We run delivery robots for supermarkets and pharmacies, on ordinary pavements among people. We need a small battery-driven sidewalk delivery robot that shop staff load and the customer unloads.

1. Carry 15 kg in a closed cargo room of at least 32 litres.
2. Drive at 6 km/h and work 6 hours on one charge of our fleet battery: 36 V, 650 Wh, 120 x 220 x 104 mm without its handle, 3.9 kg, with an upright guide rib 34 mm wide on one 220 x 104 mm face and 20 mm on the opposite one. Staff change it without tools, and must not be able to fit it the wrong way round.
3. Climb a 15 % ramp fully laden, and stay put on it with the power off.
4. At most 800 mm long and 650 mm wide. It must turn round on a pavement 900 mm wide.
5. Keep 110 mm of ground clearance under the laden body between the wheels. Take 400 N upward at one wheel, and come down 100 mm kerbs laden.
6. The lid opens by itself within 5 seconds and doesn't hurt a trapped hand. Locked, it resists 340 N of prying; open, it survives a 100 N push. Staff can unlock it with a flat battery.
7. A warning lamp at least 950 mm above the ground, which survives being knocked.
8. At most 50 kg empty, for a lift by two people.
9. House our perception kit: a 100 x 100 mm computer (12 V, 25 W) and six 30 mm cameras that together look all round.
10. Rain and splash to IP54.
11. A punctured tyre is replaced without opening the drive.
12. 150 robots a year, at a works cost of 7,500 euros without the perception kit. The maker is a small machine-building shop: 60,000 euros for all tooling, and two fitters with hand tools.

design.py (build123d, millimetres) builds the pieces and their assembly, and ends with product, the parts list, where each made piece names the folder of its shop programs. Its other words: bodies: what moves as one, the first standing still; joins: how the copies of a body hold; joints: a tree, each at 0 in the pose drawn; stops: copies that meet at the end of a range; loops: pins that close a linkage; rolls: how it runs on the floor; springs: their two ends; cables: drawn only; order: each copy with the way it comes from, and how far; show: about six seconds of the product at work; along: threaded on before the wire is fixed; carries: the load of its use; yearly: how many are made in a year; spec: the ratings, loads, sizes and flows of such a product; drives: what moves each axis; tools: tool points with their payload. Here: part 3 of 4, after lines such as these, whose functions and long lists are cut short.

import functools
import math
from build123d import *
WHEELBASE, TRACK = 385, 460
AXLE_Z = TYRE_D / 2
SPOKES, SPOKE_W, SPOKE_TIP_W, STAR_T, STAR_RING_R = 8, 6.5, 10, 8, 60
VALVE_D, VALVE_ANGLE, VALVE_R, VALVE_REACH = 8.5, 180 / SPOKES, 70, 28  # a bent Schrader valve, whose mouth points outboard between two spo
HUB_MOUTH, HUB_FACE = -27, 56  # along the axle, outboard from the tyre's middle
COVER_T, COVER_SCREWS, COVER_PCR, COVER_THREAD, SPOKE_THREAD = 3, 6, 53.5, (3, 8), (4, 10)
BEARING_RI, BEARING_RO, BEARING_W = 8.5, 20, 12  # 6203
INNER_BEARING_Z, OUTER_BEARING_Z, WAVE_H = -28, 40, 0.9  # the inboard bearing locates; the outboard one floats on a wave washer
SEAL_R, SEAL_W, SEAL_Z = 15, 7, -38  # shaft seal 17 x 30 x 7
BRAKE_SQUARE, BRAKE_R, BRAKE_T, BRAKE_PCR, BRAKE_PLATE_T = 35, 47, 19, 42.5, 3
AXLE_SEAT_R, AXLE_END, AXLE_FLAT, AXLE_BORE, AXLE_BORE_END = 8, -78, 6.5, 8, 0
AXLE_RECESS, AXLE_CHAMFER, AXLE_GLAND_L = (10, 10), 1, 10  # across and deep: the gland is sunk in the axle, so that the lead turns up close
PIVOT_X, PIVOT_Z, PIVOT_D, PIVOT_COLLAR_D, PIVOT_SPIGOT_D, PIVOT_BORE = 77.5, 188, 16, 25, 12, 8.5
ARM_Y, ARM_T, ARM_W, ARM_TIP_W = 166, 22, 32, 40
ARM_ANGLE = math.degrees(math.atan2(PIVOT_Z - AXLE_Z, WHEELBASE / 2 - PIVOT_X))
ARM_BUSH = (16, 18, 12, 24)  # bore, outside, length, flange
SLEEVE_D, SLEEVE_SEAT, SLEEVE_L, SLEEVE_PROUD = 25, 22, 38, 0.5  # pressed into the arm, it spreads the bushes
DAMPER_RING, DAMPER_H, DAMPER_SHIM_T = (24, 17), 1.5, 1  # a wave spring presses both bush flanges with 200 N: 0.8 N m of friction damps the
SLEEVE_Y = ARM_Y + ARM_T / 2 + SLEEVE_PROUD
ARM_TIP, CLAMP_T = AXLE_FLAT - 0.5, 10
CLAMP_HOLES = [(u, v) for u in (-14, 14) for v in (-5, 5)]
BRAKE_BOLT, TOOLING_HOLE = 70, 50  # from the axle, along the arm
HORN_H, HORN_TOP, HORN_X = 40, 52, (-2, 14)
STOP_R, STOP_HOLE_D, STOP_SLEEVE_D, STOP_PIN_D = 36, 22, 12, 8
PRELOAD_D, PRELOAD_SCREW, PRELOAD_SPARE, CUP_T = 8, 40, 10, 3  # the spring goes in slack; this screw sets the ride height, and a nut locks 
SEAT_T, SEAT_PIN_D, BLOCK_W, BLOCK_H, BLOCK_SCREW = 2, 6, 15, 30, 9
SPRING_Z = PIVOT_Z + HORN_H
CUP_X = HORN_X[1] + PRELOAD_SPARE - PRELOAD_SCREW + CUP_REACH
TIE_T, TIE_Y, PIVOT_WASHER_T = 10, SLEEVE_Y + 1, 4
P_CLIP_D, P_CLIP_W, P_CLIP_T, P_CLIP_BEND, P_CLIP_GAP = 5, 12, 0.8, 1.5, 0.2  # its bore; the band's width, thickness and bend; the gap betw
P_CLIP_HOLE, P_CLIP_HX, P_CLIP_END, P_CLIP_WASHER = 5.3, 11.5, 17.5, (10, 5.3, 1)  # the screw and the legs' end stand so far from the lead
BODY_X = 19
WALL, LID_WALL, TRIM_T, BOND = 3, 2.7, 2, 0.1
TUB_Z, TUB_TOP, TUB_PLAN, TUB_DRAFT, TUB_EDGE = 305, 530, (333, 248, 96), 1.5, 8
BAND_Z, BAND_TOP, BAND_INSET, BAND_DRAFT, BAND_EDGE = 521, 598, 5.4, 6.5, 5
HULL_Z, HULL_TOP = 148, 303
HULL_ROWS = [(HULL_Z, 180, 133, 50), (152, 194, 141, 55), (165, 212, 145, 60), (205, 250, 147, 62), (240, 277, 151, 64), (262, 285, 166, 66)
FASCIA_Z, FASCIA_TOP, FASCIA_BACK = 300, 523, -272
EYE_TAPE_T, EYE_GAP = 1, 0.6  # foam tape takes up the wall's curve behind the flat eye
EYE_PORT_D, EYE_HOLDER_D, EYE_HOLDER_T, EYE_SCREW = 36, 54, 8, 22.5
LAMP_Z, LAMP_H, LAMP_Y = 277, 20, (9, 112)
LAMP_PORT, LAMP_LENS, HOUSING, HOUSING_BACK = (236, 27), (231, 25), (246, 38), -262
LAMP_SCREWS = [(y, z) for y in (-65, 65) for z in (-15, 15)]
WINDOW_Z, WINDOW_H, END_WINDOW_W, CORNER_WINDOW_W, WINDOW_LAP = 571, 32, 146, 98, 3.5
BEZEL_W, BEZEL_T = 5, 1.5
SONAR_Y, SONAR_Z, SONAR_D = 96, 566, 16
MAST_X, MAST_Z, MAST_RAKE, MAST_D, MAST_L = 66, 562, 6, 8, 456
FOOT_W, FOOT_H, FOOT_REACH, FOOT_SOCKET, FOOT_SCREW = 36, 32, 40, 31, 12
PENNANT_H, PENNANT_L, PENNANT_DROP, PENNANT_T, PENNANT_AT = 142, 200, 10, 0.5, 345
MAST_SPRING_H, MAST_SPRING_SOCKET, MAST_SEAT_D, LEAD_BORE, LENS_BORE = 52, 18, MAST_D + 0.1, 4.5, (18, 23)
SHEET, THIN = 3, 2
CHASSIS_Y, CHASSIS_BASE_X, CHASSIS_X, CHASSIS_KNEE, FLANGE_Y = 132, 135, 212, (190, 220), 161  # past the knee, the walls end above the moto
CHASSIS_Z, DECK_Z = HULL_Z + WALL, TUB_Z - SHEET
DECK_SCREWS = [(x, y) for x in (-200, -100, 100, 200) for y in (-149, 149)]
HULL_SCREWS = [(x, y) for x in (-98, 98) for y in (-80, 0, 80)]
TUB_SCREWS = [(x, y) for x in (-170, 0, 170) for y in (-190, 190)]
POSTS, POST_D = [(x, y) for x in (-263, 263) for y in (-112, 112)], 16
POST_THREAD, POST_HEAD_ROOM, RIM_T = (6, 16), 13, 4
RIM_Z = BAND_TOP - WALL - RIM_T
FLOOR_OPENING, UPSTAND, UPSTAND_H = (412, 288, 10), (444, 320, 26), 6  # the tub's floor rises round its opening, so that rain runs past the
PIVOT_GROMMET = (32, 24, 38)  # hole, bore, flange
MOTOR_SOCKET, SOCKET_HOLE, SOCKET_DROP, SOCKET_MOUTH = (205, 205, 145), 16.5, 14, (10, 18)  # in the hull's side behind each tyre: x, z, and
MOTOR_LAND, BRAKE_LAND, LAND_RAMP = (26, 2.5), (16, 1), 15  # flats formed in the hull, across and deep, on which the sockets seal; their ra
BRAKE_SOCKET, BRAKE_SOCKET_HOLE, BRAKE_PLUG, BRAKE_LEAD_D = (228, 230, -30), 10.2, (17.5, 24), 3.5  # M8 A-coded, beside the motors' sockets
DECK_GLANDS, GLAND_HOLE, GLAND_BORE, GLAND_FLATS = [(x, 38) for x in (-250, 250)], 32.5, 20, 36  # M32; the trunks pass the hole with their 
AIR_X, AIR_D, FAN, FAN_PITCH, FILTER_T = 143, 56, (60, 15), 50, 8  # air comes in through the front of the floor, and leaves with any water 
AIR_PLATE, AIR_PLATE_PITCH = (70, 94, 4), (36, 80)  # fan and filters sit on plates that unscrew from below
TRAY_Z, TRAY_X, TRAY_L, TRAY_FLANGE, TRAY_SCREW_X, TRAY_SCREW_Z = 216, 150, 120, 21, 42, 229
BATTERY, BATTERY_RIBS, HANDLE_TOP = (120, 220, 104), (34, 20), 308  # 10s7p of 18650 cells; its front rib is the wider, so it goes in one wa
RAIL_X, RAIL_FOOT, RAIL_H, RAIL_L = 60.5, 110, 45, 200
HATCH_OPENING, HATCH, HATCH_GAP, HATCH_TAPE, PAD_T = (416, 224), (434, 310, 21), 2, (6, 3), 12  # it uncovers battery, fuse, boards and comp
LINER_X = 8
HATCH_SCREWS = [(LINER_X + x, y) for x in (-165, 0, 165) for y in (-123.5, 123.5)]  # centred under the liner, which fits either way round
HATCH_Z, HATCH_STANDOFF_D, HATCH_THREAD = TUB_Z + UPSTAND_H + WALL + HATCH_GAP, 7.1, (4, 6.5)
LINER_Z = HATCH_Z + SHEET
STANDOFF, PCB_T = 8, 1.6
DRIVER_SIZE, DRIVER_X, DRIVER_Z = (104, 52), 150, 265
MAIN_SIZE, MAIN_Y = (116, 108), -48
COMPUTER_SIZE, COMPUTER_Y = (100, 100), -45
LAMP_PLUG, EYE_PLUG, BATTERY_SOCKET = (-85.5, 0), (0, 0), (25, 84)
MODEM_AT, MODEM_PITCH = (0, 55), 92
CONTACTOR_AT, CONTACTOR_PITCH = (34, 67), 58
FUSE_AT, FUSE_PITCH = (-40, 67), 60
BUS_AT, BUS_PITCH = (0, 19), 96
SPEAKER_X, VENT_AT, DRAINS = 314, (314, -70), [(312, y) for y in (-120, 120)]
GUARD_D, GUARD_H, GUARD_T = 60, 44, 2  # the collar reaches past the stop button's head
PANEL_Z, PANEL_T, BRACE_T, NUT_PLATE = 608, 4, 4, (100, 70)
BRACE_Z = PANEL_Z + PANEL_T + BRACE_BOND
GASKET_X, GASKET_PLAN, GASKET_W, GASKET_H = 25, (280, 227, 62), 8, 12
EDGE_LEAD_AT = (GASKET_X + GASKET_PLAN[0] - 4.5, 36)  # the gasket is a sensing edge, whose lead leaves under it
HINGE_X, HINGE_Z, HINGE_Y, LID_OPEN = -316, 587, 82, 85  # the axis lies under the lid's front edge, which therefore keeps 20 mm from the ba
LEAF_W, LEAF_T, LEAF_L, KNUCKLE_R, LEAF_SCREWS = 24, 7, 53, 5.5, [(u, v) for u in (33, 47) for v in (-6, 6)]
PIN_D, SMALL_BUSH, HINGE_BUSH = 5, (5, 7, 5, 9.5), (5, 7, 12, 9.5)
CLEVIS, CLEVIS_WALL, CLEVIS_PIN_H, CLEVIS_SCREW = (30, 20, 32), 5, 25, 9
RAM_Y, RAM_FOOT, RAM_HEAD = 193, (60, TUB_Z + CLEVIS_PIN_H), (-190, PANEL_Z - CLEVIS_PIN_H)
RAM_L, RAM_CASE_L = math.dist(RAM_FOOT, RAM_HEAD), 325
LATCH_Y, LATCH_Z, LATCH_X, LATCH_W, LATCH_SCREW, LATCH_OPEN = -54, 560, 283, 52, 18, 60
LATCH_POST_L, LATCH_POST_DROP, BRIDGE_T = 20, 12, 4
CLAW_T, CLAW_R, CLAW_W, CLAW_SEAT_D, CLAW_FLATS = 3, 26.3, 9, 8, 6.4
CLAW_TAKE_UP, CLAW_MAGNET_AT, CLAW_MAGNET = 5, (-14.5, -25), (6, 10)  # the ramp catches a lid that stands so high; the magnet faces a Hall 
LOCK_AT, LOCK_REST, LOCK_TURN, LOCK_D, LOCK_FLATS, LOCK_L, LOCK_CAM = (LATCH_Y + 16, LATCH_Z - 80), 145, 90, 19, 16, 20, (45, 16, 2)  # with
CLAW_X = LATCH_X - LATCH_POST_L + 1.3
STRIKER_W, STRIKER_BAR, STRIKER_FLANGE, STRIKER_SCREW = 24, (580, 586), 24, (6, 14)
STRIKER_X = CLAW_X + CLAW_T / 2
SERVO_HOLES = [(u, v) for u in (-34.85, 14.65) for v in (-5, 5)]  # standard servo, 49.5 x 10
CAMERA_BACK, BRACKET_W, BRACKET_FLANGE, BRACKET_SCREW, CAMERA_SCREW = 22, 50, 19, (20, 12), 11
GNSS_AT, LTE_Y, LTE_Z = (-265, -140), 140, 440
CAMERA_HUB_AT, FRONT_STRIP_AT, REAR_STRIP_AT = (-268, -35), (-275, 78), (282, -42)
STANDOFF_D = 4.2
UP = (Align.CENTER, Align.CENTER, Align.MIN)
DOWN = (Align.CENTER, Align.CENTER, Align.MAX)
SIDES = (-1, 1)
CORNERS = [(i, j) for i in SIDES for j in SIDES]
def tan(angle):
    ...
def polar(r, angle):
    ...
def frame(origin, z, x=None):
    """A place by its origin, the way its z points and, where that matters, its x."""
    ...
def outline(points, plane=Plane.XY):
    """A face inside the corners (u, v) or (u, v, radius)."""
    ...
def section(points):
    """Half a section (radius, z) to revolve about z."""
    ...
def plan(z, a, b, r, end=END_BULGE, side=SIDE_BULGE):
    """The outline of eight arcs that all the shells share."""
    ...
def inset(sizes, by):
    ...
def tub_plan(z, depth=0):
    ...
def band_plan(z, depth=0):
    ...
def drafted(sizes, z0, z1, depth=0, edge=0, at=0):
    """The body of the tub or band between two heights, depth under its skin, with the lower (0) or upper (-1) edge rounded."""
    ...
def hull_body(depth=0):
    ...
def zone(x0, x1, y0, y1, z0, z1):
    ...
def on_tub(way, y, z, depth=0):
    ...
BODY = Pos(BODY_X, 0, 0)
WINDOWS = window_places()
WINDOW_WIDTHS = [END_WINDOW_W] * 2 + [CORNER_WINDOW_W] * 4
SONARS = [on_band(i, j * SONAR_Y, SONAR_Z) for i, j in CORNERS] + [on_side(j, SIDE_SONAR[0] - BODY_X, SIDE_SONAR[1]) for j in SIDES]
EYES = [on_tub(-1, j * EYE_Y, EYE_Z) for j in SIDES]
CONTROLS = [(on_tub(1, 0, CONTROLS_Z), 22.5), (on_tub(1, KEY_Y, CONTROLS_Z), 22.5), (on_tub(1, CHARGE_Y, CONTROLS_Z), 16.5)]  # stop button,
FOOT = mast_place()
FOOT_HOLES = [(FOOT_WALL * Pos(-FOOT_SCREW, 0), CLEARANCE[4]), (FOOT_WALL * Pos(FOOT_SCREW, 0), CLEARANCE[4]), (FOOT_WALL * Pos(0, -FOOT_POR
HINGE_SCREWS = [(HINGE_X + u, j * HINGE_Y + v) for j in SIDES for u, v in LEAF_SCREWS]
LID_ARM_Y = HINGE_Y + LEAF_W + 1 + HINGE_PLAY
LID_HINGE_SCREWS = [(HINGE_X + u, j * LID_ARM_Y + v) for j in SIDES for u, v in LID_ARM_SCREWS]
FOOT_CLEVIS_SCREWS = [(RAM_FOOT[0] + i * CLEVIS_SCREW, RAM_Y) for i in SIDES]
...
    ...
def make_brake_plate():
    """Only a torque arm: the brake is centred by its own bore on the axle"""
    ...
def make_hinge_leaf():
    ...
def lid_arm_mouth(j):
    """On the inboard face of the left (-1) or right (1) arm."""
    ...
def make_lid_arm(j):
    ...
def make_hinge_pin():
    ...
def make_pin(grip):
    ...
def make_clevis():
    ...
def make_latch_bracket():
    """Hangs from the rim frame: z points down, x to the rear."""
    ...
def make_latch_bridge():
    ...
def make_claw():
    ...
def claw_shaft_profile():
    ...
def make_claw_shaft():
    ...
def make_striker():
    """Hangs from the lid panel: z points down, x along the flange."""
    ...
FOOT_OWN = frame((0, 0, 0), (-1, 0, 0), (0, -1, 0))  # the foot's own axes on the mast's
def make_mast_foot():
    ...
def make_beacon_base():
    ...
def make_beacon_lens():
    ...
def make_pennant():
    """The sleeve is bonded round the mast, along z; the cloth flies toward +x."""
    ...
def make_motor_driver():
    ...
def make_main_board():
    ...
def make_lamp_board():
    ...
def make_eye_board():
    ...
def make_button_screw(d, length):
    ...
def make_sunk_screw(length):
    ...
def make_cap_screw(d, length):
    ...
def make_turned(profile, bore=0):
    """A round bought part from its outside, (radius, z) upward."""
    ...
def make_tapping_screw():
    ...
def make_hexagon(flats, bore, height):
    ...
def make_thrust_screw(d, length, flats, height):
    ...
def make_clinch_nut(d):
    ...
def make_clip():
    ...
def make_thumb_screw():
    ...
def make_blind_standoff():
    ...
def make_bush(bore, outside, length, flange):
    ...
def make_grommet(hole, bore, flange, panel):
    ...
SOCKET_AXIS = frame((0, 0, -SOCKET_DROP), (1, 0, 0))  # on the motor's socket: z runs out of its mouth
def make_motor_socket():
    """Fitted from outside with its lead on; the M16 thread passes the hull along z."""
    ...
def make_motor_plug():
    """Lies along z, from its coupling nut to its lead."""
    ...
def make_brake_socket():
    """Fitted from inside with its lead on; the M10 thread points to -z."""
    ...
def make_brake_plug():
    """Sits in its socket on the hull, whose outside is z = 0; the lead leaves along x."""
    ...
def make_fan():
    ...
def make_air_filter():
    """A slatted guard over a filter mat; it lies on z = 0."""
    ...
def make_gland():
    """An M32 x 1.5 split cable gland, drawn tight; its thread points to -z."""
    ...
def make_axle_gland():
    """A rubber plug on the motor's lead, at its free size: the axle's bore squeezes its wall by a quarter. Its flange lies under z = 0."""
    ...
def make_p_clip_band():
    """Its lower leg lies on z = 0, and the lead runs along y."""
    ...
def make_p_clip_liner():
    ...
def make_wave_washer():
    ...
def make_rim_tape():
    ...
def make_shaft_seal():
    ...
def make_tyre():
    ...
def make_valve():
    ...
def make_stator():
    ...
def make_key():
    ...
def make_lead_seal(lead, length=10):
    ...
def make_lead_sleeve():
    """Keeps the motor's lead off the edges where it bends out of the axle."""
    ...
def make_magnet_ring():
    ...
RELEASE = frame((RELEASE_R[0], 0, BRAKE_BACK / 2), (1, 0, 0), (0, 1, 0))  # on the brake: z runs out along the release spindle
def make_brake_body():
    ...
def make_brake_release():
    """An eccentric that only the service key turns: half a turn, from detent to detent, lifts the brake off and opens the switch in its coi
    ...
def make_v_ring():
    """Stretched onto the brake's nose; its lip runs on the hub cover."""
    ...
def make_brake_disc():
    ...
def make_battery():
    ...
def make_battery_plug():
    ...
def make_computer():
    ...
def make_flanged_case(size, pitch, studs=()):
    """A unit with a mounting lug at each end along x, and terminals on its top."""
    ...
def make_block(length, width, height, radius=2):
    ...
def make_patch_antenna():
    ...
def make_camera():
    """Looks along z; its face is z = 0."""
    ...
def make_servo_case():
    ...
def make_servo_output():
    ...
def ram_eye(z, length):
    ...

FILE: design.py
def make_ram_case():
    with BuildPart() as case:
        revolve(section([(0, 24), (12, 24), (14, 26), (14, 108), (11, 114), (11, RAM_CASE_L - 1), (10, RAM_CASE_L), (6.05, RAM_CASE_L), (6.05, 116), (0, 116)]), Axis.Z)
        add(ram_eye(0, 24))
    return case.part


def make_ram_rod():
    with BuildPart() as rod:
        with Locations((0, 0, 120)):
            Cylinder(6, RAM_L - 24 - 120, align=UP)
        add(ram_eye(RAM_L, -24))
    return rod.part


def make_key_switch():
    with BuildPart() as switch:
        revolve(solid_of([(10, -45), (10, -16), (11, -16), (11, 0), (15, 0), (15, 7), (13, 9), (9.5, 9), (9.5, 11)]), Axis.Z)
        with Locations((0, 0, 11)):
            Box(2, 8, 10, align=DOWN, mode=Mode.SUBTRACT)
    return switch.part


def make_stop_guard():
    with BuildPart() as guard:
        r = GUARD_D / 2
        revolve(section([(11.2, 0), (r, 0, 3), (r, GUARD_H, 1), (r - 2.5, GUARD_H, 1), (r - 2.5, GUARD_T, 1), (11.2, GUARD_T)]), Axis.Z)
        with Locations((0, -r, GUARD_T)):
            Box(12, 10, 8, align=UP, mode=Mode.SUBTRACT)  # lets rain out
    return guard.part


def make_lock_barrel():
    with BuildPart() as barrel:
        Cylinder(LOCK_D / 2, LOCK_L, align=DOWN)
        Box(LOCK_D, LOCK_FLATS, 2 * LOCK_L, mode=Mode.INTERSECT)
        add(make_turned([(11.5, 0), (11.5, 1.5), (10.5, 2.5)]))
        Cylinder(6.55, 3 * LOCK_L, mode=Mode.SUBTRACT)
    return barrel.part


def make_lock_plug():
    (length, width, t), root = LOCK_CAM, -LOCK_L - 0.2
    with BuildPart() as plug:
        add(make_turned([(6.5, root), (6.5, 2.5)]))
        Box(2.3, 7.8, 33, mode=Mode.SUBTRACT)  # keyway
        with BuildSketch(Plane.XY.offset(root - t)):
            Circle(width / 2)
            add(outline([(0, -width / 2), (length, -width / 2, 3), (length, width / 2, 3), (0, width / 2)]))
        extrude(amount=t)
        with BuildSketch(Plane.XY.offset(root - t)):
            RegularPolygon(4, 6, major_radius=False)
        extrude(amount=-3.5)  # the cam's screw
    return plug.part


def make_bezel(k):
    """A strip stuck round a window: 0 for the two ends, 2 for the four corners."""
    with BuildPart() as bezel:
        with BuildSketch(Plane.XY.offset(10)):
            SlotOverall(WINDOW_WIDTHS[k] + 2 * BEZEL_W, WINDOW_H + 2 * BEZEL_W)
            SlotOverall(WINDOW_WIDTHS[k], WINDOW_H, mode=Mode.SUBTRACT)
        extrude(amount=-50)
        add(window_skin(k, -WALL - BOND - BEZEL_T), mode=Mode.INTERSECT)
        add(window_skin(k, -WALL - BOND), mode=Mode.SUBTRACT)
    return bezel.part


def make_mast_spring():
    """A close-wound spring between an M10 stud and the mast's socket."""
    coils = [(r, z + dz) for z in range(6, 32, 2) for r, dz in ((6.2, 0), (7, 1))]
    with BuildPart() as base:
        add(make_turned([(4, -12), (5, -11), (5, 0), (7, 0), (7, 5), *coils, (6.2, 32), (7, 33), (5.5, MAST_SPRING_H)], LEAD_BORE))
        with Locations((0, 0, MAST_SPRING_H)):
            Cylinder(MAST_SEAT_D / 2, MAST_SPRING_SOCKET, align=DOWN, mode=Mode.SUBTRACT)
    return base.part


def make_hatch_gasket():
    (tape, thickness), (length, width, radius) = HATCH_TAPE, FLOOR_OPENING
    with BuildPart() as gasket:
        with BuildSketch():
            RectangleRounded(length + 1 + 2 * tape, width + 1 + 2 * tape, radius + 0.5 + tape)
            RectangleRounded(length + 1, width + 1, radius + 0.5, mode=Mode.SUBTRACT)
        extrude(amount=-thickness)
    return gasket.part


def make_band_seal():
    """Sponge tape round the band's skirt, at its free thickness; the tub squeezes it by a third."""
    with BuildPart() as seal:
        add(drafted(band_plan, TUB_TOP - 8, TUB_TOP - 2, -4))
        add(drafted(band_plan, TUB_TOP - 9, TUB_TOP), mode=Mode.SUBTRACT)
    return seal.part


def make_brow():
    with BuildPart() as brow:
        add(drafted(tub_plan, FASCIA_TOP, TUB_TOP + 1, -3) & zone(-400, FASCIA_BACK - BODY_X, -300, 300, 0, 700))
        add(drafted(tub_plan, FASCIA_TOP - 1, TUB_TOP + 2), mode=Mode.SUBTRACT)
    return brow.part


def make_seal_ring(sizes, width, height, crown=0):
    with BuildPart() as ring:
        with BuildSketch():
            add(Face(plan(0, *sizes)))
            add(Face(plan(0, *inset(sizes, width))), mode=Mode.SUBTRACT)
        extrude(amount=height)
        if crown:
            fillet(ring.edges().group_by(Axis.Z)[-1], crown)
    return ring.part


# ---------------------------------------------------------------- Where the copies stand
X, Y, Z = Vector(1, 0, 0), Vector(0, 1, 0), Vector(0, 0, 1)
FLIP = Rot(180, 0, 0)
ENDS = [Rot(0, 0, 0), Rot(0, 0, 180)]  # front, rear
STATIONS = ["front left", "front right", "rear left", "rear right"]  # in the order of CORNERS


def upright(points, z):
    return [Pos(x, y, z) for x, y in points]


def hanging(points, z):
    return [Pos(x, y, z) * FLIP for x, y in points]


def within(places, *inner):
    return [place * spot for place in places for spot in inner]


def lifted(places, by):
    return within(places, Pos(0, 0, by))


def sideways(points, y, way):
    """Places at (x, z) on both sides of the robot, with z pointing outward (1) or inward (-1)."""
    return [frame((x, j * y, z), Y * (j * way), X * (-j * way)) for x, z in points for j in SIDES]


def on_hull(points):
    """Places at (x, z) on both sides of the hull, with z pointing out of its wall."""
    return [frame(*max(hull_body().find_intersection_points(Axis((x, 0, z), Y)), key=lambda hit: j * hit[0].Y)) for x, z in points for j in SIDES]


def on_lands(socket, land):
    """A socket's places on both sides of the hull's front and rear: z points into the hull, x the way that the lead leaves."""
    x, z, angle = socket
    (u, v), places = polar(1, angle), []
    for i in SIDES:
        for wall in map(Plane, on_hull([(i * x, z)])):
            out, mouth = wall.z_dir, Vector(i * u, 0, v)
            places.append(frame(wall.origin - out * land[1], -out, mouth - out * mouth.dot(out)))
    return places


def both_faces(t):
    return Pos(0, 0, t / 2), FLIP * Pos(0, 0, t / 2)


def spin(angle):
    return Rot(0, 0, angle)


WHEELS = [frame((i * WHEELBASE / 2, j * TRACK / 2, AXLE_Z), Y * j, (i * polar(1, ARM_ANGLE)[0], 0, -polar(1, ARM_ANGLE)[1])) for i, j in CORNERS]
ARMS = [frame((i * PIVOT_X, j * ARM_Y, PIVOT_Z), Y * -i, X * i) for i, j in CORNERS]
PIVOTS = [(i * PIVOT_X, PIVOT_Z) for i in SIDES]
TURNED = within(WHEELS, spin(180 / SPOKES))  # what turns stands so that the brake's bolt is reached between two spokes
BRAKES = lifted(WHEELS, ARM_FACES[1] + BRAKE_PLATE_T)
BRAKE_BODIES = [place * spin(-90 * i * j) for place, (i, j) in zip(BRAKES, CORNERS)]  # each with its release spindle upward
SLEEVES = sideways(PIVOTS, SLEEVE_Y, 1)
BEARINGS = (Pos(0, 0, INNER_BEARING_Z), Pos(0, 0, OUTER_BEARING_Z))
ELBOWS = on_lands(MOTOR_SOCKET, MOTOR_LAND)
MOTOR_PLUGS = within(ELBOWS, SOCKET_AXIS)
BRAKE_PLUGS = on_lands(BRAKE_SOCKET, BRAKE_LAND)
ARM_BACKS = within(ARMS, ARM_BACK)
LEAD_CLIPS = [back * spin(90 * i * j) * Pos(-P_CLIP_HX, 0) for back, (i, j) in zip(ARM_BACKS, CORNERS)]  # each with its loop inboard
AIR_PLATES = upright(AIR_PORTS, HULL_Z - AIR_PLATE[2])
FAN_SOCKET = Pos(-AIR_X, -AIR_PLATE_PITCH[1] / 2, CHASSIS_Z + SHEET)
RAILS = within(ENDS, Pos(-RAIL_X, 0, CHASSIS_Z + SHEET) * spin(180))
CLAMPS = lifted(within(ARMS, ARM_END), AXLE_FLAT - ARM_TIP)
TRAYS = [Pos(i * TRAY_X, 0, TRAY_Z) for i in SIDES]
TRAY_POSTS = within(TRAYS[:1], *upright(FRONT_POSTS, 0)) + within(TRAYS[1:], *upright(REAR_POSTS, 0))
TRAY_NUTS = within(TRAYS[:1], *upright(FRONT_NUTS, 0)) + within(TRAYS[1:], *upright(REAR_NUTS, 0))
DRIVERS = sideways([(i * DRIVER_X, DRIVER_Z) for i in SIDES], CHASSIS_Y - STANDOFF, -1)
MAIN = TRAYS[1] * Pos(0, MAIN_Y, STANDOFF)
COMPUTER = TRAYS[0] * Pos(0, COMPUTER_Y, STANDOFF)
MODEM, BUS = TRAYS[0] * Pos(*MODEM_AT, THIN), TRAYS[1] * Pos(*BUS_AT, THIN)
CONTACTOR, FUSE = (TRAYS[1] * Pos(*at, THIN) * spin(90) for at in (CONTACTOR_AT, FUSE_AT))
LAMP_BOARDS = within(ENDS, frame((HOUSING_BACK + PCB_T, 0, LAMP_Z), -X, -Y))
EYE_HOLDERS = within([BODY], *lifted(EYES, -WALL - 0.4 - EYE_HOLDER_T))
EYE_BOARDS = lifted(EYE_HOLDERS, -PCB_T)
CAMERAS = within([BODY], *lifted(WINDOWS, -CAMERA_BACK - THIN))
CAMERA_BRACKETS = within([BODY], *within(WINDOWS, frame((0, RIM_Z - WINDOW_Z, -CAMERA_BACK), -Y, -Z)))
SONAR_PLACES = within([BODY], *SONARS)
STOP, KEY, CHARGE = (BODY * place for place, _ in CONTROLS)
LOCK = BODY * on_tub(1, *LOCK_AT, -BOND - TRIM_T) * spin(LOCK_REST)  # on the rear fascia; x lies along the cam at rest
MAST = BODY * FOOT * Pos(0, -FOOT_SOCKET, 0)
MAST_FOOT_Z = FOOT_H / 2 + MAST_SPRING_H - MAST_SPRING_SOCKET
BEACON = MAST * Pos(0, 0, MAST_FOOT_Z + MAST_L)
FIXED_LEAVES = [frame((HINGE_X, j * HINGE_Y, HINGE_Z), -Y, X) for j in SIDES]
LID_ARMS = [frame((HINGE_X, j * LID_ARM_Y, HINGE_Z), -Y, X) for j in SIDES]
HINGE_PINS = [frame((HINGE_X, j * (HINGE_Y - LEAF_W / 2), HINGE_Z), Y * j, Z) for j in SIDES]
RAM_WAY = Vector(RAM_HEAD[0] - RAM_FOOT[0], 0, RAM_HEAD[1] - RAM_FOOT[1]).normalized()
RAM = frame((RAM_FOOT[0], RAM_Y, RAM_FOOT[1]), RAM_WAY, Y.cross(RAM_WAY))
RAM_PINS = [frame((x, RAM_Y - j * CLEVIS[1] / 2, z), Y * j, -Z * j) for (x, z), j in ((RAM_FOOT, 1), (RAM_HEAD, -1))]
RAM_GRIP = CLEVIS[1] + 0.3
LATCH = frame((0, LATCH_Y, LATCH_Z), X, Y)
SERVO = frame((LATCH_X + SHEET + 2.5, LATCH_Y, LATCH_Z), -X, Z)
LATCH_POSTS = within([LATCH], *upright([(j * LATCH_SCREW, -LATCH_POST_DROP) for j in SIDES], LATCH_X - LATCH_POST_L))
HALL_SWITCHES = [frame((LATCH_X, LATCH_Y, STRIKER_BAR[0] + 2.5), -X, Y), frame((LATCH_X, LATCH_Y + CLAW_MAGNET_AT[0], LATCH_Z + CLAW_MAGNET_AT[1]), -X, -Z)]  # lid down, claw home
FLOOR_Z = TUB_Z + WALL
FOOT_INSIDE = within([BODY], *within([place for place, _ in FOOT_HOLES], FLIP * Pos(0, 0, WALL + 0.02)))
BATTERY_PLUG = Pos(*BATTERY_SOCKET, CHASSIS_Z + SHEET + BATTERY[2] + 7)
ANTENNAS = [BODY * on_tub(-1, j * LTE_Y, LTE_Z, WALL + 0.1) * FLIP for j in SIDES]


def each(part, places):
    return [place * part for place in places]


if __name__ == "__main__":
    button = functools.cache(make_button_screw)
    visor, lens = make_visor(), make_lamp_lens()
    assembly = Compound(children=[
        make_chassis(),  # Chassis-1
        *each(make_clinch_nut(5), hanging(DECK_SCREWS, DECK_Z - SHEET)),  # Flange nut
        *each(make_tube(STANDOFF_D, 3, STANDOFF), sideways(DRIVER_POSTS, CHASSIS_Y, -1)),  # Wall standoff
        *each(make_clinch_nut(4), upright(AIR_SCREWS, CHASSIS_Z + SHEET)),  # Air plate nut
        FAN_SOCKET * make_block(20, 9, 7, 1),  # Fan socket-1
        RAILS[0] * make_battery_rail(BATTERY_RIBS[0]),  # Key rail-1
        RAILS[1] * make_battery_rail(BATTERY_RIBS[1]),  # Battery rail-1
        *each(make_clinch_nut(5), upright(HULL_SCREWS, CHASSIS_Z + SHEET + THIN)),  # Rail nut
        *each(make_cross_member(), [frame((x, 0, z), Y) for x, z in PIVOTS]),  # Cross member
        TRAYS[0] * make_tray(FRONT_POSTS, FRONT_NUTS),  # Front tray-1
        TRAYS[1] * make_tray(REAR_POSTS, REAR_NUTS),  # Rear tray-1
        *each(make_tube(STANDOFF_D, 3, STANDOFF), TRAY_POSTS),  # Tray standoff
        *each(make_clinch_nut(4), within(TRAY_NUTS, FLIP)),  # Tray nut
        *each(make_clinch_nut(4), sideways(TRAY_SCREWS, CHASSIS_Y - SHEET - THIN, -1)),  # Tray side nut
        *each(button(4, 8), sideways(TRAY_SCREWS, CHASSIS_Y, 1)),  # Tray screw
        *each(make_block(50, 20, 6), within(DRIVERS, Pos(0, 4, SHEET - STANDOFF))),  # Thermal pad
        *each(make_motor_driver(), DRIVERS),  # Motor driver
        *each(button(3, 6), sideways(DRIVER_POSTS, CHASSIS_Y - STANDOFF - PCB_T, -1)),  # Driver screw
        MAIN * make_main_board(),  # Main board-1
        COMPUTER * make_computer(),  # Computer-1
        *each(button(3, 6), lifted(TRAY_POSTS, STANDOFF + PCB_T)),  # Board screw
        MODEM * make_flanged_case((78, 60, 24), MODEM_PITCH),  # Modem-1
        CONTACTOR * make_flanged_case((44, 40, 42), CONTACTOR_PITCH, (-11, 11)),  # Contactor-1
        FUSE * make_flanged_case((46, 24, 22), FUSE_PITCH, (-15, 0, 15)),  # Fuse holder-1
        BUS * make_flanged_case((82, 20, 16), BUS_PITCH, (-30, -10, 10, 30)),  # Bus bar-1
        *each(button(4, 8), lifted(TRAY_NUTS, THIN + 3)),  # Unit screw
        make_hull(),  # Hull-1
        *each(make_motor_socket(), ELBOWS),  # Motor socket
        *each(make_hexagon(20, 16, 4), lifted(ELBOWS, WALL)),  # Motor socket nut
        *each(make_motor_plug(), MOTOR_PLUGS),  # Motor plug
        *each(make_brake_socket(), lifted(BRAKE_PLUGS, WALL)),  # Brake socket
        *each(make_hexagon(12, 10, 2.5), within(BRAKE_PLUGS, FLIP)),  # Brake socket nut
        *each(make_brake_plug(), BRAKE_PLUGS),  # Brake plug
        *each(make_air_plate(), AIR_PLATES),  # Air plate
        *each(button(4, 14), hanging(AIR_SCREWS, HULL_Z - AIR_PLATE[2])),  # Air plate screw
        Pos(-AIR_X, 0, HULL_Z) * make_fan(),  # Fan-1
        *each(button(4, 20), within(AIR_PLATES[:1], *upright(FAN_HOLES[::3], AIR_PLATE[2] + FAN[1]))),  # Fan screw
        *each(make_air_filter(), within(AIR_PLATES, FLIP)),  # Air filter
        *each(button(4, 12), within(AIR_PLATES[:1], *hanging(FAN_HOLES[1:3], -FILTER_T)) + within(AIR_PLATES[1:], *hanging(FAN_HOLES, -FILTER_T))),  # Filter screw
        *each(make_tube(16, 5.2, 2), hanging(HULL_SCREWS, HULL_Z)),  # Hull washer
        *each(button(5, 12), hanging(HULL_SCREWS, HULL_Z - 2)),  # Hull screw
        Pos(0, 0, HULL_TOP) * make_seal_ring(inset(HULL_ROWS[-1][1:], 1), 7.5, 3),  # Hull seal-1
        ENDS[0] * visor,  # Headlamp visor-1
        ENDS[1] * visor,  # Tail lamp visor-1
        ENDS[0] * lens,  # Headlamp lens-1
        ENDS[1] * lens,  # Tail lamp lens-1
        *each(make_lamp_housing(), ENDS),  # Lamp housing
        *each(make_lamp_board(), LAMP_BOARDS),  # Lamp board
        *each(make_tapping_screw(), within(LAMP_BOARDS, *hanging(LAMP_SCREWS, 0))),  # Lamp screw
        *each(make_pivot_pin(), sideways(PIVOTS, CHASSIS_Y, 1)),  # Pivot pin
        *each(make_grommet(*PIVOT_GROMMET, WALL), on_hull(PIVOTS)),  # Pivot grommet
        *each(make_arm(), ARMS),  # Arm
        *each(make_pivot_sleeve(), SLEEVES),  # Pivot sleeve
        *each(make_bush(*ARM_BUSH), within(lifted(SLEEVES, -SLEEVE_L / 2), *both_faces(SLEEVE_L))),  # Arm bush
        *each(make_tube(*DAMPER_RING, DAMPER_SHIM_T), lifted(SLEEVES, -SLEEVE_L - 1 - DAMPER_SHIM_T)),  # Damper shim
        *each(make_tube(*DAMPER_RING, DAMPER_H), lifted(SLEEVES, -SLEEVE_L - 1 - DAMPER_SHIM_T - DAMPER_H)),  # Damper spring
        *each(make_tie_plate(), sideways([(0, PIVOT_Z)], TIE_Y, 1)),  # Tie plate
        *each(make_tube(21, 8.4, PIVOT_WASHER_T), sideways(PIVOTS, TIE_Y + TIE_T, 1)),  # Pivot washer
        *each(make_cap_screw(8, 80), sideways(PIVOTS, TIE_Y + TIE_T + PIVOT_WASHER_T, 1)),  # Pivot screw
        *each(make_spring_block(), sideways([(0, SPRING_Z)], TIE_Y, 1)),  # Spring block
        *each(button(5, 20), sideways([(0, SPRING_Z + k * BLOCK_SCREW) for k in SIDES], TIE_Y + TIE_T, 1)),  # Block screw
        *each(make_stop_pin(), sideways([(i * STOP_PIN[0], STOP_PIN[1]) for i in SIDES], TIE_Y + TIE_T, -1)),  # Stop pin
        *each(make_tube(STOP_SLEEVE_D, STOP_PIN_D - 0.2, 18), sideways([(i * STOP_PIN[0], STOP_PIN[1]) for i in SIDES], TIE_Y, -1)),  # Stop sleeve
        *each(make_spring_seat(), [frame((i * BLOCK_W / 2, j * ARM_Y, SPRING_Z), X * i) for i, j in CORNERS]),  # Spring seat
        *each(make_spring_cup(), within(ARMS, frame((CUP_X, HORN_H, 0), -X))),  # Spring cup
        *each(make_thrust_screw(PRELOAD_D, PRELOAD_SCREW, 13, 5.3), lifted(within(ARMS, ARM_HORN), PRELOAD_SPARE)),  # Preload screw
        *each(make_hexagon(13, PRELOAD_D, 4), within(ARMS, ARM_HORN)),  # Preload nut
        *each(make_spring(), [frame((i * (BLOCK_W / 2 + SEAT_T), j * ARM_Y, SPRING_Z), X * i) for i, j in CORNERS]),  # Spring
        *each(make_axle_clamp(), CLAMPS),  # Axle clamp
        *each(make_cap_screw(5, 20), within(CLAMPS, *upright(CLAMP_HOLES, CLAMP_T))),  # Clamp screw
        *each(make_brake_plate(), lifted(BRAKES, -BRAKE_PLATE_T)),  # Brake plate
        *each(make_brake_body(), BRAKE_BODIES),  # Brake body
        *each(make_brake_release(), within(BRAKE_BODIES, RELEASE)),  # Brake release
        *each(make_v_ring(), BRAKES),  # Brake seal
        *each(make_brake_disc(), lifted(TURNED, ARM_FACES[1] + BRAKE_PLATE_T)),  # Brake disc
        *each(button(4, 10), within(BRAKES, *hanging(BRAKE_HOLES, -BRAKE_PLATE_T))),  # Brake screw
        *each(make_cap_screw(5, 12), within(BRAKES, *upright([(-BRAKE_BOLT, 0)], 0))),  # Brake bolt
        *each(make_axle(), WHEELS),  # Axle
        *each(make_axle_gland(), lifted(WHEELS, AXLE_END + AXLE_RECESS[1])),  # Axle gland
        *each(make_lead_sleeve(), WHEELS),  # Lead sleeve
        *each(make_p_clip_band(), LEAD_CLIPS),  # Lead clip
        *each(make_p_clip_liner(), LEAD_CLIPS),  # Lead clip liner
        *each(make_tube(*P_CLIP_WASHER), lifted(ARM_BACKS, 2 * P_CLIP_T + P_CLIP_GAP)),  # Lead clip washer
        *each(button(5, 12), lifted(ARM_BACKS, 2 * P_CLIP_T + P_CLIP_GAP + P_CLIP_WASHER[2])),  # Lead clip screw with thread lock
        *each(make_key(), WHEELS),  # Stator key
        *each(make_stator(), WHEELS),  # Stator
        *each(make_magnet_ring(), WHEELS),  # Magnet ring
        *each(make_tube(24.4, 2 * BEARING_RI, BEARING_W), within(WHEELS, *BEARINGS)),  # Bearing inner ring
        *each(make_turned([(19.7, 0), (BEARING_RO, 0.3), (BEARING_RO, 11.7), (19.7, BEARING_W)], 24.6), within(WHEELS, *BEARINGS)),  # Bearing outer ring
        *each(make_wave_washer(), lifted(WHEELS, OUTER_BEARING_Z - WAVE_H)),  # Wave washer
        *each(make_shaft_seal(), lifted(WHEELS, SEAL_Z)),  # Shaft seal
        *each(make_hub_shell(), TURNED),  # Hub shell
        *each(make_hub_cover(), TURNED),  # Hub cover
        *each(button(3, 10), within(TURNED, *hanging(COVER_HOLES, HUB_MOUTH - COVER_T))),  # Cover screw
        *each(make_hub_cap(), lifted(WHEELS, HUB_FACE)),  # Hub cap
        *each(make_spoke_star(), TURNED),  # Spoke star
        *each(button(3, 14), within(TURNED, *upright(STAR_HOLES, STAR_T / 2))),  # Wheel screw
        *each(make_rim(), TURNED),  # Rim
        *each(make_sunk_screw(12), within(TURNED, *SPOKE_HEADS)),  # Spoke screw
        *each(make_rim_tape(), TURNED),  # Rim tape
        *each(make_tyre(), WHEELS),  # Tyre
        *each(make_valve(), within(TURNED, spin(VALVE_ANGLE))),  # Valve
        Pos(0, 0, DECK_Z) * make_deck(),  # Deck-1
        *each(button(5, 10), upright(DECK_SCREWS, TUB_Z)),  # Deck screw
        *each(make_clinch_nut(6), hanging(TUB_SCREWS, DECK_Z)),  # Tub nut
        *each(make_blind_standoff(), upright(HATCH_SCREWS, DECK_Z)),  # Hatch standoff
        *each(make_gland(), within(upright(DECK_GLANDS, TUB_Z), spin(90))),  # Cable gland
        *each(make_hexagon(GLAND_FLATS, 32, 5), within(hanging(DECK_GLANDS, DECK_Z), spin(90))),  # Cable gland locknut
        *each(make_post(), upright(POSTS, TUB_Z)),  # Post
        *each(button(6, 16), hanging(POSTS, DECK_Z)),  # Post foot screw
        Pos(0, 0, CHASSIS_Z + SHEET) * make_battery(),  # Battery-1
        BATTERY_PLUG * make_battery_plug(),  # Battery plug-1

        Pos(0, 0, HATCH_Z) * make_hatch_gasket(),  # Hatch gasket-1
        Pos(0, 0, HATCH_Z) * make_hatch(),  # Hatch-1
        Pos(0, 0, HATCH_Z - PAD_T) * make_battery_pad(),  # Battery pad-1
        *each(make_thumb_screw(), upright(HATCH_SCREWS, LINER_Z)),  # Hatch screw
        BODY * make_tub(),  # Tub-1
        *each(make_tube(18, 6.4, 1.6), upright(TUB_SCREWS, FLOOR_Z)),  # Tub washer
        *each(button(6, 12), upright(TUB_SCREWS, FLOOR_Z + 1.6)),  # Tub screw
        BODY * make_fascia(eye_openings()),  # Fascia-1
        BODY * ENDS[1] * make_fascia(control_openings()),  # Rear fascia-1
        *each(make_brow(), within([BODY], *ENDS)),  # Brow strip
        *each(make_eye_tape(), within([BODY], *lifted(EYES, EYE_GAP - EYE_TAPE_T))),  # Eye tape
        *each(make_eye(), within([BODY], *lifted(EYES, EYE_GAP))),  # Eye
        *each(make_eye_holder(), EYE_HOLDERS),  # Eye holder
        *each(make_eye_board(), EYE_BOARDS),  # Eye board
        *each(make_tapping_screw(), within(EYE_BOARDS, *hanging([(i * EYE_SCREW, 0) for i in SIDES], 0))),  # Eye screw
        STOP * make_stop_guard(),  # Stop button guard-1
        STOP * Pos(0, 0, GUARD_T) * make_turned([(10, -47), (10, -13), (11, -13), (11, 0), (14.75, 0), (14.75, 11), (9, 11), (9, 20)]),  # Stop button body-1
        STOP * Pos(0, 0, GUARD_T) * make_turned([(19, 20), (20, 21), (20, 37, 10), (5, 39)]),  # Stop button head-1
        STOP * Pos(0, 0, -WALL - 6.1) * make_hexagon(27, 22, 6),  # Stop button nut-1
        KEY * make_key_switch(),  # Key switch-1
        KEY * Pos(0, 0, -WALL - 6.1) * make_hexagon(27, 22, 6),  # Key switch nut-1
        CHARGE * make_turned([(8, -12), (8, 0), (9.5, 0), (9.5, 2.5), (8.5, 2.5), (8.5, 9), (7.5, 10)]),  # Charging socket-1
        CHARGE * Pos(0, 0, -WALL - 3.05) * make_hexagon(19, 16, 3),  # Charging socket nut-1
        LOCK * make_lock_barrel(),  # Lock barrel-1
        LOCK * make_lock_plug(),  # Lock plug-1
        LOCK * Pos(0, 0, -TRIM_T - BOND - WALL - 3.08) * make_hexagon(22, LOCK_D, 3),  # Lock nut-1
        Pos(SPEAKER_X, 0, FLOOR_Z) * make_turned([(18, 0), (18, 1.2), (14.9, 3.5), (8, 3.5), (8, 5.5)]),  # Speaker-1
        Pos(*VENT_AT, FLOOR_Z) * make_turned([(9.5, 0), (9.5, 0.5)]),  # Vent-1
        Pos(*CAMERA_HUB_AT, FLOOR_Z) * make_block(46, 96, 18, 4),  # Camera hub-1
        Pos(*FRONT_STRIP_AT, FLOOR_Z) * make_block(20, 40, 16),  # Front junction-1
        Pos(*REAR_STRIP_AT, FLOOR_Z) * make_block(24, 110, 16),  # Rear junction-1
        *each(make_block(20, 100, 3), ANTENNAS),  # Antenna
        BODY * make_band(),  # Sensor band-1
        BODY * make_band_seal(),  # Band seal-1
        *each(make_window(0), within([BODY], *WINDOWS[:2])),  # End window
        *each(make_window(2), within([BODY], *WINDOWS[2:])),  # Corner window
        *each(make_bezel(0), within([BODY], *WINDOWS[:2])),  # End bezel
        *each(make_bezel(2), within([BODY], *WINDOWS[2:])),  # Corner bezel
        BODY * Pos(0, 0, RIM_Z) * make_rim_frame(),  # Rim frame-1
        *each(button(6, 16), upright(POSTS, RIM_Z + RIM_T)),  # Post head screw
        *each(make_camera_bracket(), CAMERA_BRACKETS),  # Camera bracket
        *each(button(3, 5), hanging(BRACKET_SCREWS, RIM_Z - THIN)),  # Bracket screw
        *each(make_camera(), CAMERAS),  # Camera
        *each(button(3, 6), within(CAMERAS, *upright([(i * CAMERA_SCREW, -5) for i in SIDES], THIN))),  # Camera screw
        *each(make_turned([(7.2, -20), (SONAR_D / 2 + 0.3, -17), (SONAR_D / 2 + 0.3, 0), (9.5, 0), (9, 1.2)]), SONAR_PLACES),  # Ultrasonic sensor
        Pos(*GNSS_AT, BAND_TOP) * make_patch_antenna(),  # Satellite antenna-1
        Pos(GASKET_X, 0, BAND_TOP) * make_seal_ring(GASKET_PLAN, GASKET_W, GASKET_H, 3.5),  # Lid gasket-1
        Pos(LINER_X, 0, LINER_Z) * make_liner(),  # Liner-1
        frame((LATCH_X, LATCH_Y, RIM_Z), -Z, X) * make_latch_bracket(),  # Latch bracket-1
        *each(button(3, 6), hanging(LATCH_SCREWS, RIM_Z - SHEET)),  # Latch screw
        SERVO * make_servo_case(),  # Servo case-1
        SERVO * make_servo_output(),  # Servo output-1
        *each(button(3, 6), within([SERVO], *hanging(SERVO_HOLES, 0))),  # Servo screw
        LATCH * Pos(0, 0, CLAW_X) * spin(90) * make_claw_shaft(),  # Claw shaft-1
        LATCH * Pos(0, 0, CLAW_X + claw_shaft_profile()[0][1]) * FLIP * make_cap_screw(3, 18),  # Claw screw-1
        LATCH * Pos(0, 0, CLAW_X) * make_claw(),  # Claw-1
        LATCH * Pos(*CLAW_MAGNET_AT, CLAW_X + CLAW_T) * make_turned([(CLAW_MAGNET[0] / 2, z) for z in (0, CLAW_MAGNET[1])]),  # Claw magnet-1
        *each(make_hexagon(5.5, 3, LATCH_POST_L), LATCH_POSTS),  # Latch post
        *each(button(3, 8), lifted(LATCH_POSTS, LATCH_POST_L + SHEET) + within(lifted(LATCH_POSTS, -BRIDGE_T), FLIP)),  # Latch post screw
        LATCH * Pos(0, 0, LATCH_X - LATCH_POST_L - BRIDGE_T) * make_latch_bridge(),  # Latch bridge-1
        LATCH * Pos(0, 0, LATCH_X - LATCH_POST_L) * make_bush(*SMALL_BUSH),  # Latch bush-1
        *each(make_block(15, 8, 4, 1), HALL_SWITCHES),  # Hall switch
        *each(make_hinge_leaf(), FIXED_LEAVES),  # Hinge leaf
        *each(button(4, 14), hanging(HINGE_SCREWS, RIM_Z)),  # Hinge screw
        LID_ARMS[0] * make_lid_arm(-1),  # Left lid arm-1
        LID_ARMS[1] * make_lid_arm(1),  # Right lid arm-1
        *each(button(4, 12), hanging(LID_HINGE_SCREWS, BRACE_Z)),  # Lid arm screw
        *each(make_bush(*HINGE_BUSH), [place * lid_arm_mouth(j) for place, j in zip(LID_ARMS, SIDES)]),  # Hinge bush
        *each(make_hinge_pin(), HINGE_PINS),  # Hinge pin
        *each(make_clevis(), [Pos(RAM_FOOT[0], RAM_Y, TUB_Z), Pos(RAM_HEAD[0], RAM_Y, PANEL_Z) * FLIP]),  # Clevis
        *each(button(4, 10), upright(FOOT_CLEVIS_SCREWS, TUB_Z + CLEVIS_WALL)),  # Clevis screw
        *each(make_clinch_nut(4), hanging(FOOT_CLEVIS_SCREWS, DECK_Z)),  # Clevis nut
        *each(make_pin(RAM_GRIP), RAM_PINS),  # Clevis pin
        *each(make_clip(), lifted(RAM_PINS, RAM_GRIP + 0.05)),  # Clip
        RAM * make_ram_case(),  # Lid actuator case-1
        RAM * make_ram_rod(),  # Lid actuator rod-1
        BODY * Pos(0, 0, PANEL_Z) * make_lid_panel(),  # Lid panel-1
        Pos(0, 0, BRACE_Z) * make_lid_brace(),  # Lid brace-1
        *each(button(4, 20), hanging(HEAD_CLEVIS_SCREWS, PANEL_Z - CLEVIS_WALL)),  # Lid screw
        *each(make_clinch_nut(4), upright(HEAD_CLEVIS_SCREWS, BRACE_Z + BRACE_T)),  # Lid nut
        frame((STRIKER_X, LATCH_Y - SHEET / 2, PANEL_Z), -Z, Y) * make_striker(),  # Striker-1
        *each(button(4, 12), hanging(STRIKER_SCREWS, PANEL_Z - SHEET)),  # Striker screw
        Pos(STRIKER_X, STRIKER_SCREWS[0][1], PANEL_Z + PANEL_T) * make_nut_plate(),  # Nut plate-1
        frame((STRIKER_X + 8.5, LATCH_Y + SHEET / 2, STRIKER_BAR[0] + 4), Y) * make_turned([(3, 0), (3, 3)]),  # Lid magnet-1
        BODY * make_lid(),  # Lid-1
        BODY * FOOT * FOOT_OWN * make_mast_foot(),  # Mast foot-1
        *each(make_tube(12, 4.3, 1), FOOT_INSIDE[:2]),  # Foot washer
        *each(button(4, 10), lifted(FOOT_INSIDE[:2], 1)),  # Foot screw
        FOOT_INSIDE[2] * FLIP * make_lead_seal(2.2),  # Mast lead seal-1
        Pos(*EDGE_LEAD_AT, RIM_Z) * make_lead_seal(3, RIM_T),  # Edge lead seal-1
        MAST * Pos(0, 0, FOOT_H / 2) * make_mast_spring(),  # Mast spring base-1
        MAST * Pos(0, 0, MAST_FOOT_Z) * make_tube(MAST_D, 5, MAST_L),  # Mast-1
        MAST * Pos(0, 0, PENNANT_AT) * make_pennant(),  # Pennant-1
        BEACON * make_beacon_base(),  # Beacon base-1
        BEACON * Pos(0, 0, 7) * make_turned([(1.5, -4), (1.5, 0), (7.5, 0), (7.5, 4), (6, 4), (6, 14, 4), (1, 14)]),  # Beacon lamp-1
        BEACON * Pos(0, 0, 2) * make_beacon_lens(),  # Beacon lens-1
    ])


# ---------------------------------------------------------------- The product
def made(folder, material, finish, **more):
    return {"folder": folder, "material": material, "finish": finish, **more}


def unit(name, material, finish, grams, **more):
    return {"bought": name, "material": material, "finish": finish, "grams": grams, **more}


def thread(d, pitch, start, end, male=False):
    return {"male": male, "d": d, "pitch": pitch, "from": list(start), "to": list(end)}


def copies(name, first, last=None):
    return [f"{name}-{k}" for k in range(first, (last or first) + 1)]


def share(name, k, count):
    """The copies of the k-th of several like assemblies, counted from 0."""
    return copies(name, k * count + 1, (k + 1) * count)


def joined(how, names, *onto):
    """Each of names joined to one copy, or shared out evenly among several."""
    return [[name, onto[k * len(onto) // len(names)], how] for k, name in enumerate(names)]


def spot(place, *point):
    return (place * Pos(*point)).position


def way(place, axis=Z):
    return spot(place, *axis) - place.position


def put(names, side=Z, travel=40):
    return {"put": [names] if isinstance(names, str) else list(names), "from": list(side), "travel": travel}


def first(name):
    return {"put": [name]}


def group(name, steps, side=None, travel=60):
    """Built aside, then put in from one side, or laid down first."""
    return [{"group": name, "steps": steps}, put("@" + name, side, travel) if side else first("@" + name)]


def one_by_one(names, sides, travel=30):
    return [put(name, side, travel) for name, side in zip(names, sides)]


def by_side(name, count, sign=1, travel=30):
    """Copies that alternate between the left and the right side, put in from outside (1) or inside (-1)."""
    return [put(copies(name, 1, count)[k::2], Y * (j * sign), travel) for k, j in enumerate(SIDES)]


def lead(d, *corners, finish="black rubber", on=(), bend=5):
    """A cable along corners, bent at up to so many diameters. on: the bodies of its first points; the rest lie on the frame."""
    corners, through = [Vector(c) for c in corners], []
    legs = [b - a for a, b in zip(corners, corners[1:])]
    bends = [0, *(tan(a.get_angle(b) / 2) for a, b in zip(legs, legs[1:])), 0]
    room = [(leg.length - 0.5) / max(a + b, 1e-6) for leg, a, b in zip(legs, bends, bends[1:])]
    through.append((corners[0], legs[0]))
    for k in range(1, len(legs)):
        back = bends[k] * min(bend * d, room[k - 1], room[k])
        through += [(corners[k] - legs[k - 1].normalized() * back, legs[k - 1]), (corners[k] + legs[k].normalized() * back, legs[k])]
    through.append((corners[-1], legs[-1]))
    through = [mark for k, mark in enumerate(through) if k in (0, len(through) - 1) or (mark[0] - through[k - 1][0]).length > 2 and (mark[0] - through[-1][0]).length > 2]
    return {"d": d, "finish": finish, "through": [[on[k] if k < len(on) else "frame", [round(v, 2) for v in p], [round(v, 3) for v in t.normalized()]] for k, (p, t) in enumerate(through)]}


WHITE, SILVER, GRAPHITE, BLACK, DARK = "#f1f1fa plastic", "#8e8b8c paint", "#6c7078 paint", "#141418 plastic", "#1c1c20 paint"
ALUMINIUM, BENT_ALUMINIUM, STAINLESS = "aluminium 6061-T6", "aluminium 5052-H32", "stainless steel 304"
MOTOR = "frameless outer-rotor brushless motor 100 x 52, 36 V, 5.6 N m rated, 20 N m at 10 A, 150 rpm, Hall sensors, 10k thermistor, solder terminals"
BRAKE = "enclosed spring-applied brake 12 N m, 36 V 19 W (holds off at 18 V), 94 x 19, 17 mm pilot bore with O-ring, square drive, release by a triangular key, with detents and a switch that opens the coil's circuit"
TYRE = "pneumatic tyre 256 x 42 for a 7 inch rim, with inner tube and bent Schrader valve, 50 kg"
SERVO_NAME = "hobby servo standard 60 g, digital, waterproof, 180 deg, 2 N m"
RAM_NAME = "in-line electric linear actuator 36 V 0.7 A, 200 N, 40 mm/s, stroke 175, IP65, with a friction brake that slips at 250 N either way, Hall pulses, end switches"
STOP_NAME = "sealed mushroom stop button, latching, for a 22 mm hole, 2 NC 10 A"
KEY_NAME = "panel key switch 22 mm, 2 positions, maintained, 1 NO, 10 A"
CHARGE_NAME = "GX16 panel socket with sealing cap, 3 pins, 7 A"
GLAND_NAME = "split cable gland M32 x 1.5 with a slit insert for up to five cables, nylon, IP66"
SOCKET_NAME = "angled panel socket for an M12 hub motor plug, M16 mount, 3 poles of 12 A and 6 of 2 A, IP67, with its lead"
BRAKE_SOCKET_NAME = "sealed M8 A-coded panel socket with its lead, 3 poles, 60 V 3 A, IP67"
LOCK_NAME = "weatherproof cam lock, barrel 19 x 20, straight cam of 45, quarter turn, keyed alike"
P_CLIP_NAME = "P-clip 5 mm, band 12 wide, rubber-lined steel, M5"
BEZEL_NAME = "self-adhesive EPDM trim strip 5 x 1.5, cut to length"
STANDARD = {
    "CLINCH M4": ["Tray nut", "Tray side nut", "Air plate nut", "Clevis nut", "Lid nut"], "CLINCH M5": ["Flange nut", "Rail nut"], "CLINCH M6": ["Tub nut"], "STANDOFF M3x8": ["Wall standoff", "Tray standoff"],
    "ISO7380 M3x5": ["Bracket screw"], "ISO7380 M3x6": ["Driver screw", "Board screw", "Camera screw", "Latch screw", "Servo screw"], "ISO7380 M3x8": ["Latch post screw"], "ISO7380 M3x10": ["Cover screw"],
    "ISO7380 M3x14": ["Wheel screw"], "ISO7380 M4x14": ["Hinge screw", "Air plate screw"], "ISO7380 M4x20": ["Lid screw", "Fan screw"], "ISO10642 M4x12": ["Spoke screw"], "ISO4035 M8": ["Preload nut"],
    "ISO7380 M4x8": ["Tray screw", "Unit screw"], "ISO7380 M4x10": ["Brake screw", "Clevis screw", "Foot screw"], "ISO7380 M4x12": ["Striker screw", "Lid arm screw", "Filter screw"],
    "ISO7380 M5x10": ["Deck screw"], "ISO7380 M5x12": ["Hull screw", "Lead clip screw with thread lock"], "ISO7380 M5x20": ["Block screw"], "ISO7380 M6x12": ["Tub screw"], "ISO7380 M6x16": ["Post foot screw", "Post head screw"],
    "ISO4762 M3x18": ["Claw screw"], "ISO4762 M5x20": ["Clamp screw"], "ISO4762 M5x12": ["Brake bolt"], "ISO4762 M8x80": ["Pivot screw"], "ISO7089 M5": ["Lead clip washer"],
    "TAPPING 2.2x6.5": ["Lamp screw", "Eye screw"], "DIN6799 4": ["Clip"], "BEARING 6203": ["Bearing inner ring", "Bearing outer ring"], "MAGNET 6x3": ["Lid magnet"], "MAGNET 6x10": ["Claw magnet"],
}
PIECES = {
    "Hull": made("hull", "ABS", SILVER), "Tub": made("tub", "PC-ABS", WHITE), "Fascia": made("fascia", "PC-ABS", WHITE), "Lid": made("lid", "PC-ABS", WHITE),
    "Sensor band": made("sensor_band", "PC", BLACK), "End window": made("end_window", "PC", "#45463f plastic"), "Corner window": made("corner_window", "PC", "#45463f plastic"),
    "Headlamp visor": made("visor", "PC", BLACK), "Tail lamp visor": made("visor", "PC", "#3c1420 plastic"),
    "Headlamp lens": made("lamp_lens", "PC", "#f4faff plastic"), "Tail lamp lens": made("lamp_lens", "PC", "#a81820 plastic"), "Lamp housing": made("lamp_housing", "PETG", "black plastic"),
    "Eye": made("eye", "acrylic", "#3c4cdc plastic"), "Eye tape": made("eye_tape", "foam", "grey rubber"), "Eye holder": made("eye_holder", "PETG", "black plastic"), "Lid panel": made("lid_panel", "ABS", "#2a2a2e plastic"), "Liner": made("liner", "foam", "#3a3a3e plastic"),
    "Chassis": made("chassis", BENT_ALUMINIUM, "aluminium"), "Cross member": made("cross_member", ALUMINIUM, "aluminium"), "Battery rail": made("battery_rail", BENT_ALUMINIUM, "aluminium"),
    "Front tray": made("front_tray", BENT_ALUMINIUM, "aluminium"), "Rear tray": made("rear_tray", BENT_ALUMINIUM, "aluminium"), "Deck": made("deck", ALUMINIUM, "aluminium"),
    "Hatch": made("hatch", BENT_ALUMINIUM, "aluminium"), "Battery pad": made("battery_pad", "foam", "black rubber"),
    "Post": made("post", ALUMINIUM, "aluminium"), "Rim frame": made("rim_frame", BENT_ALUMINIUM, "aluminium"), "Camera bracket": made("camera_bracket", BENT_ALUMINIUM, "aluminium"),
    "Arm": made("arm", ALUMINIUM, GRAPHITE), "Axle clamp": made("axle_clamp", "structural steel S355", "zinc steel"), "Pivot pin": made("pivot_pin", "stainless steel 420", "stainless steel"),
    "Tie plate": made("tie_plate", ALUMINIUM, GRAPHITE), "Spring block": made("spring_block", ALUMINIUM, "aluminium"), "Spring seat": made("spring_seat", "acetal (POM)", "black plastic"),
    "Spring": made("spring", "spring steel", "zinc steel"), "Brake plate": made("brake_plate", STAINLESS, "stainless steel"),
    "Axle": made("axle", "steel C45", "zinc steel"), "Hub shell": made("hub_shell", ALUMINIUM, DARK), "Hub cover": made("hub_cover", ALUMINIUM, DARK),
    "Hub cap": made("hub_cap", ALUMINIUM, "aluminium"), "Spoke star": made("spoke_star", ALUMINIUM, DARK), "Rim": made("rim", ALUMINIUM, "aluminium"),
    "Hinge leaf": made("hinge_leaf", ALUMINIUM, DARK), "Hinge pin": made("hinge_pin", "stainless steel 420", "stainless steel"), "Clevis": made("clevis", "aluminium 6063-T6", "aluminium"),
    "Clevis pin": made("clevis_pin", "stainless steel 303", "stainless steel"), "Latch bracket": made("latch_bracket", STAINLESS, "stainless steel"), "Latch bridge": made("latch_bridge", BENT_ALUMINIUM, "aluminium"),
    "Claw": made("claw", STAINLESS, "stainless steel"), "Claw shaft": made("claw_shaft", "stainless steel 303", "stainless steel"), "Striker": made("striker", STAINLESS, "stainless steel"),
    "Mast foot": made("mast_foot", ALUMINIUM, DARK), "Lid brace": made("lid_brace", BENT_ALUMINIUM, "aluminium"), "Nut plate": made("nut_plate", BENT_ALUMINIUM, "aluminium"),
    "Pennant": made("pennant", "fabric", "#ecebf8 fabric"), "Beacon base": made("beacon_base", ALUMINIUM, DARK), "Beacon lens": made("beacon_lens", "acrylic", "#ff6a48 plastic"),
    "Motor driver": made("motor_driver", "FR4", "green"), "Main board": made("main_board", "FR4", "green"), "Lamp board": made("lamp_board", "FR4", "white"), "Eye board": made("eye_board", "FR4", "white"),
    "Rear fascia": made("rear_fascia", "PC-ABS", WHITE), "Key rail": made("key_rail", BENT_ALUMINIUM, "aluminium"),
    "Pivot sleeve": made("pivot_sleeve", "stainless steel 303", "stainless steel"), "Spring cup": made("spring_cup", "stainless steel 303", "stainless steel"),
    "Left lid arm": made("left_lid_arm", ALUMINIUM, DARK), "Right lid arm": made("right_lid_arm", ALUMINIUM, DARK), "Air plate": made("air_plate", BENT_ALUMINIUM, "aluminium"),
    "Stator": unit(MOTOR, "electrical steel and copper", "copper", 1600), "Magnet ring": unit(MOTOR, "steel and NdFeB", "steel", 505),
    "Brake body": unit(BRAKE, "steel", "zinc steel", 620, threads=[thread(4, 0.7, (x, y, 0), (x, y, 8)) for x, y in BRAKE_HOLES]), "Brake disc": unit(BRAKE, "friction lining on steel", "dark grey plastic", 30),
    "Brake release": unit(BRAKE, "steel", "zinc steel", 8), "Brake seal": unit("V-ring seal for a 74 mm seat, 9 high as fitted", "rubber NBR", "black rubber", 10),
    "Pivot washer": unit("heavy washer DIN 7349 M8, 8.4 x 21 x 4", "steel", "zinc steel", 9), "Stop pin": unit("hardened dowel pin 8 m6 x 30, steel, ISO 8734", "hardened steel, 60 HRC", "ground steel", 11.8),
    "Preload screw": unit("hexagon-head thrust screw M8 x 40 with a ball end R4, steel 8.8, zinc plated", "steel", "zinc steel", 19, threads=[thread(PRELOAD_D, 1.25, (0, 0, 0), (0, 0, PRELOAD_D / 2 - PRELOAD_SCREW), True)]),
    "Wave washer": unit("wave spring washer 17 x 24 x 0.25, for 17 mm shaft, 30 N", "spring steel", "bright steel", 0.43, flexible=True), "Rim tape": unit("self-adhesive rim tape 10 x 0.3, cut to length", "fabric", "yellow fabric", 1.5),
    "Tyre": unit(TYRE, "rubber NR", "#2c2a2c rubber", 470), "Valve": unit(TYRE, "rubber NR", "black rubber", 6),
    "Shaft seal": unit("rotary shaft seal 17 x 30 x 7, type A", "rubber NBR", "black rubber", 6), "Stop sleeve": unit("polyurethane buffer sleeve 12 x 7.8 x 18", "TPU", "black rubber", 1.4),
    "Axle gland": unit("push-in cable seal for an 8 mm bore and a 5.5 mm lead", "silicone", "black rubber", 0.6),
    "Lead clip": unit(P_CLIP_NAME, "zinc steel", "zinc steel", 4.2), "Lead clip liner": unit(P_CLIP_NAME, "rubber EPDM", "black rubber", 0.6, flexible=True),
    "Damper spring": unit("nested wave spring 17 x 24, three turns of 0.3, 2.5 high when free, 200 N at 1.5", "stainless spring steel 301", "stainless steel", 1.6), "Damper shim": unit("shim ring 17 x 24 x 1, steel, DIN 988", "steel", "bright steel", 1.8),
    "Mast lead seal": unit("push-in cable seal for an 8 mm bore and a 2.2 mm lead", "silicone", "black rubber", 0.8), "Lead sleeve": unit("silicone sleeving 5.6 x 0.6, cut to length", "silicone", "red rubber", 1),
    "Edge lead seal": unit("push-in cable seal for an 8 mm bore 4 deep and a 3 mm lead", "silicone", "black rubber", 0.4), "Stator key": unit("parallel key DIN 6885 A 6 x 6 x 14", "steel", "steel", 3.6),
    "Hatch standoff": unit("self-clinching standoff M4 x 14, blind, steel", "zinc steel", "zinc steel", 3.7, threads=[thread(4, 0.7, (0, 0, HATCH_Z - DECK_Z), (0, 0, HATCH_Z - DECK_Z - HATCH_THREAD[1]))]),
    "Hull washer": unit("sealing washer M5 x 16 with a bonded EPDM face", "stainless steel", "stainless steel", 1.6), "Foot washer": unit("large washer ISO 7093 M4", "stainless steel", "stainless steel", 0.8),
    "Hatch gasket": unit("self-adhesive EPDM sponge tape 6 x 3", "foam", "black rubber", 4),
    "Mast spring base": unit("hollow spring base for whip masts, M10 stud, 8 mm socket", "stainless steel", "blackened steel", 42, threads=[thread(10, 1.5, (0, 0, -1), (0, 0, -12), True)]),
    "Arm bush": unit("flanged polymer bush 16 x 18 x 12", "pom", "dark grey plastic", 1.2), "Hinge bush": unit("flanged polymer bush 5 x 7 x 12", "pom", "dark grey plastic", 0.4),
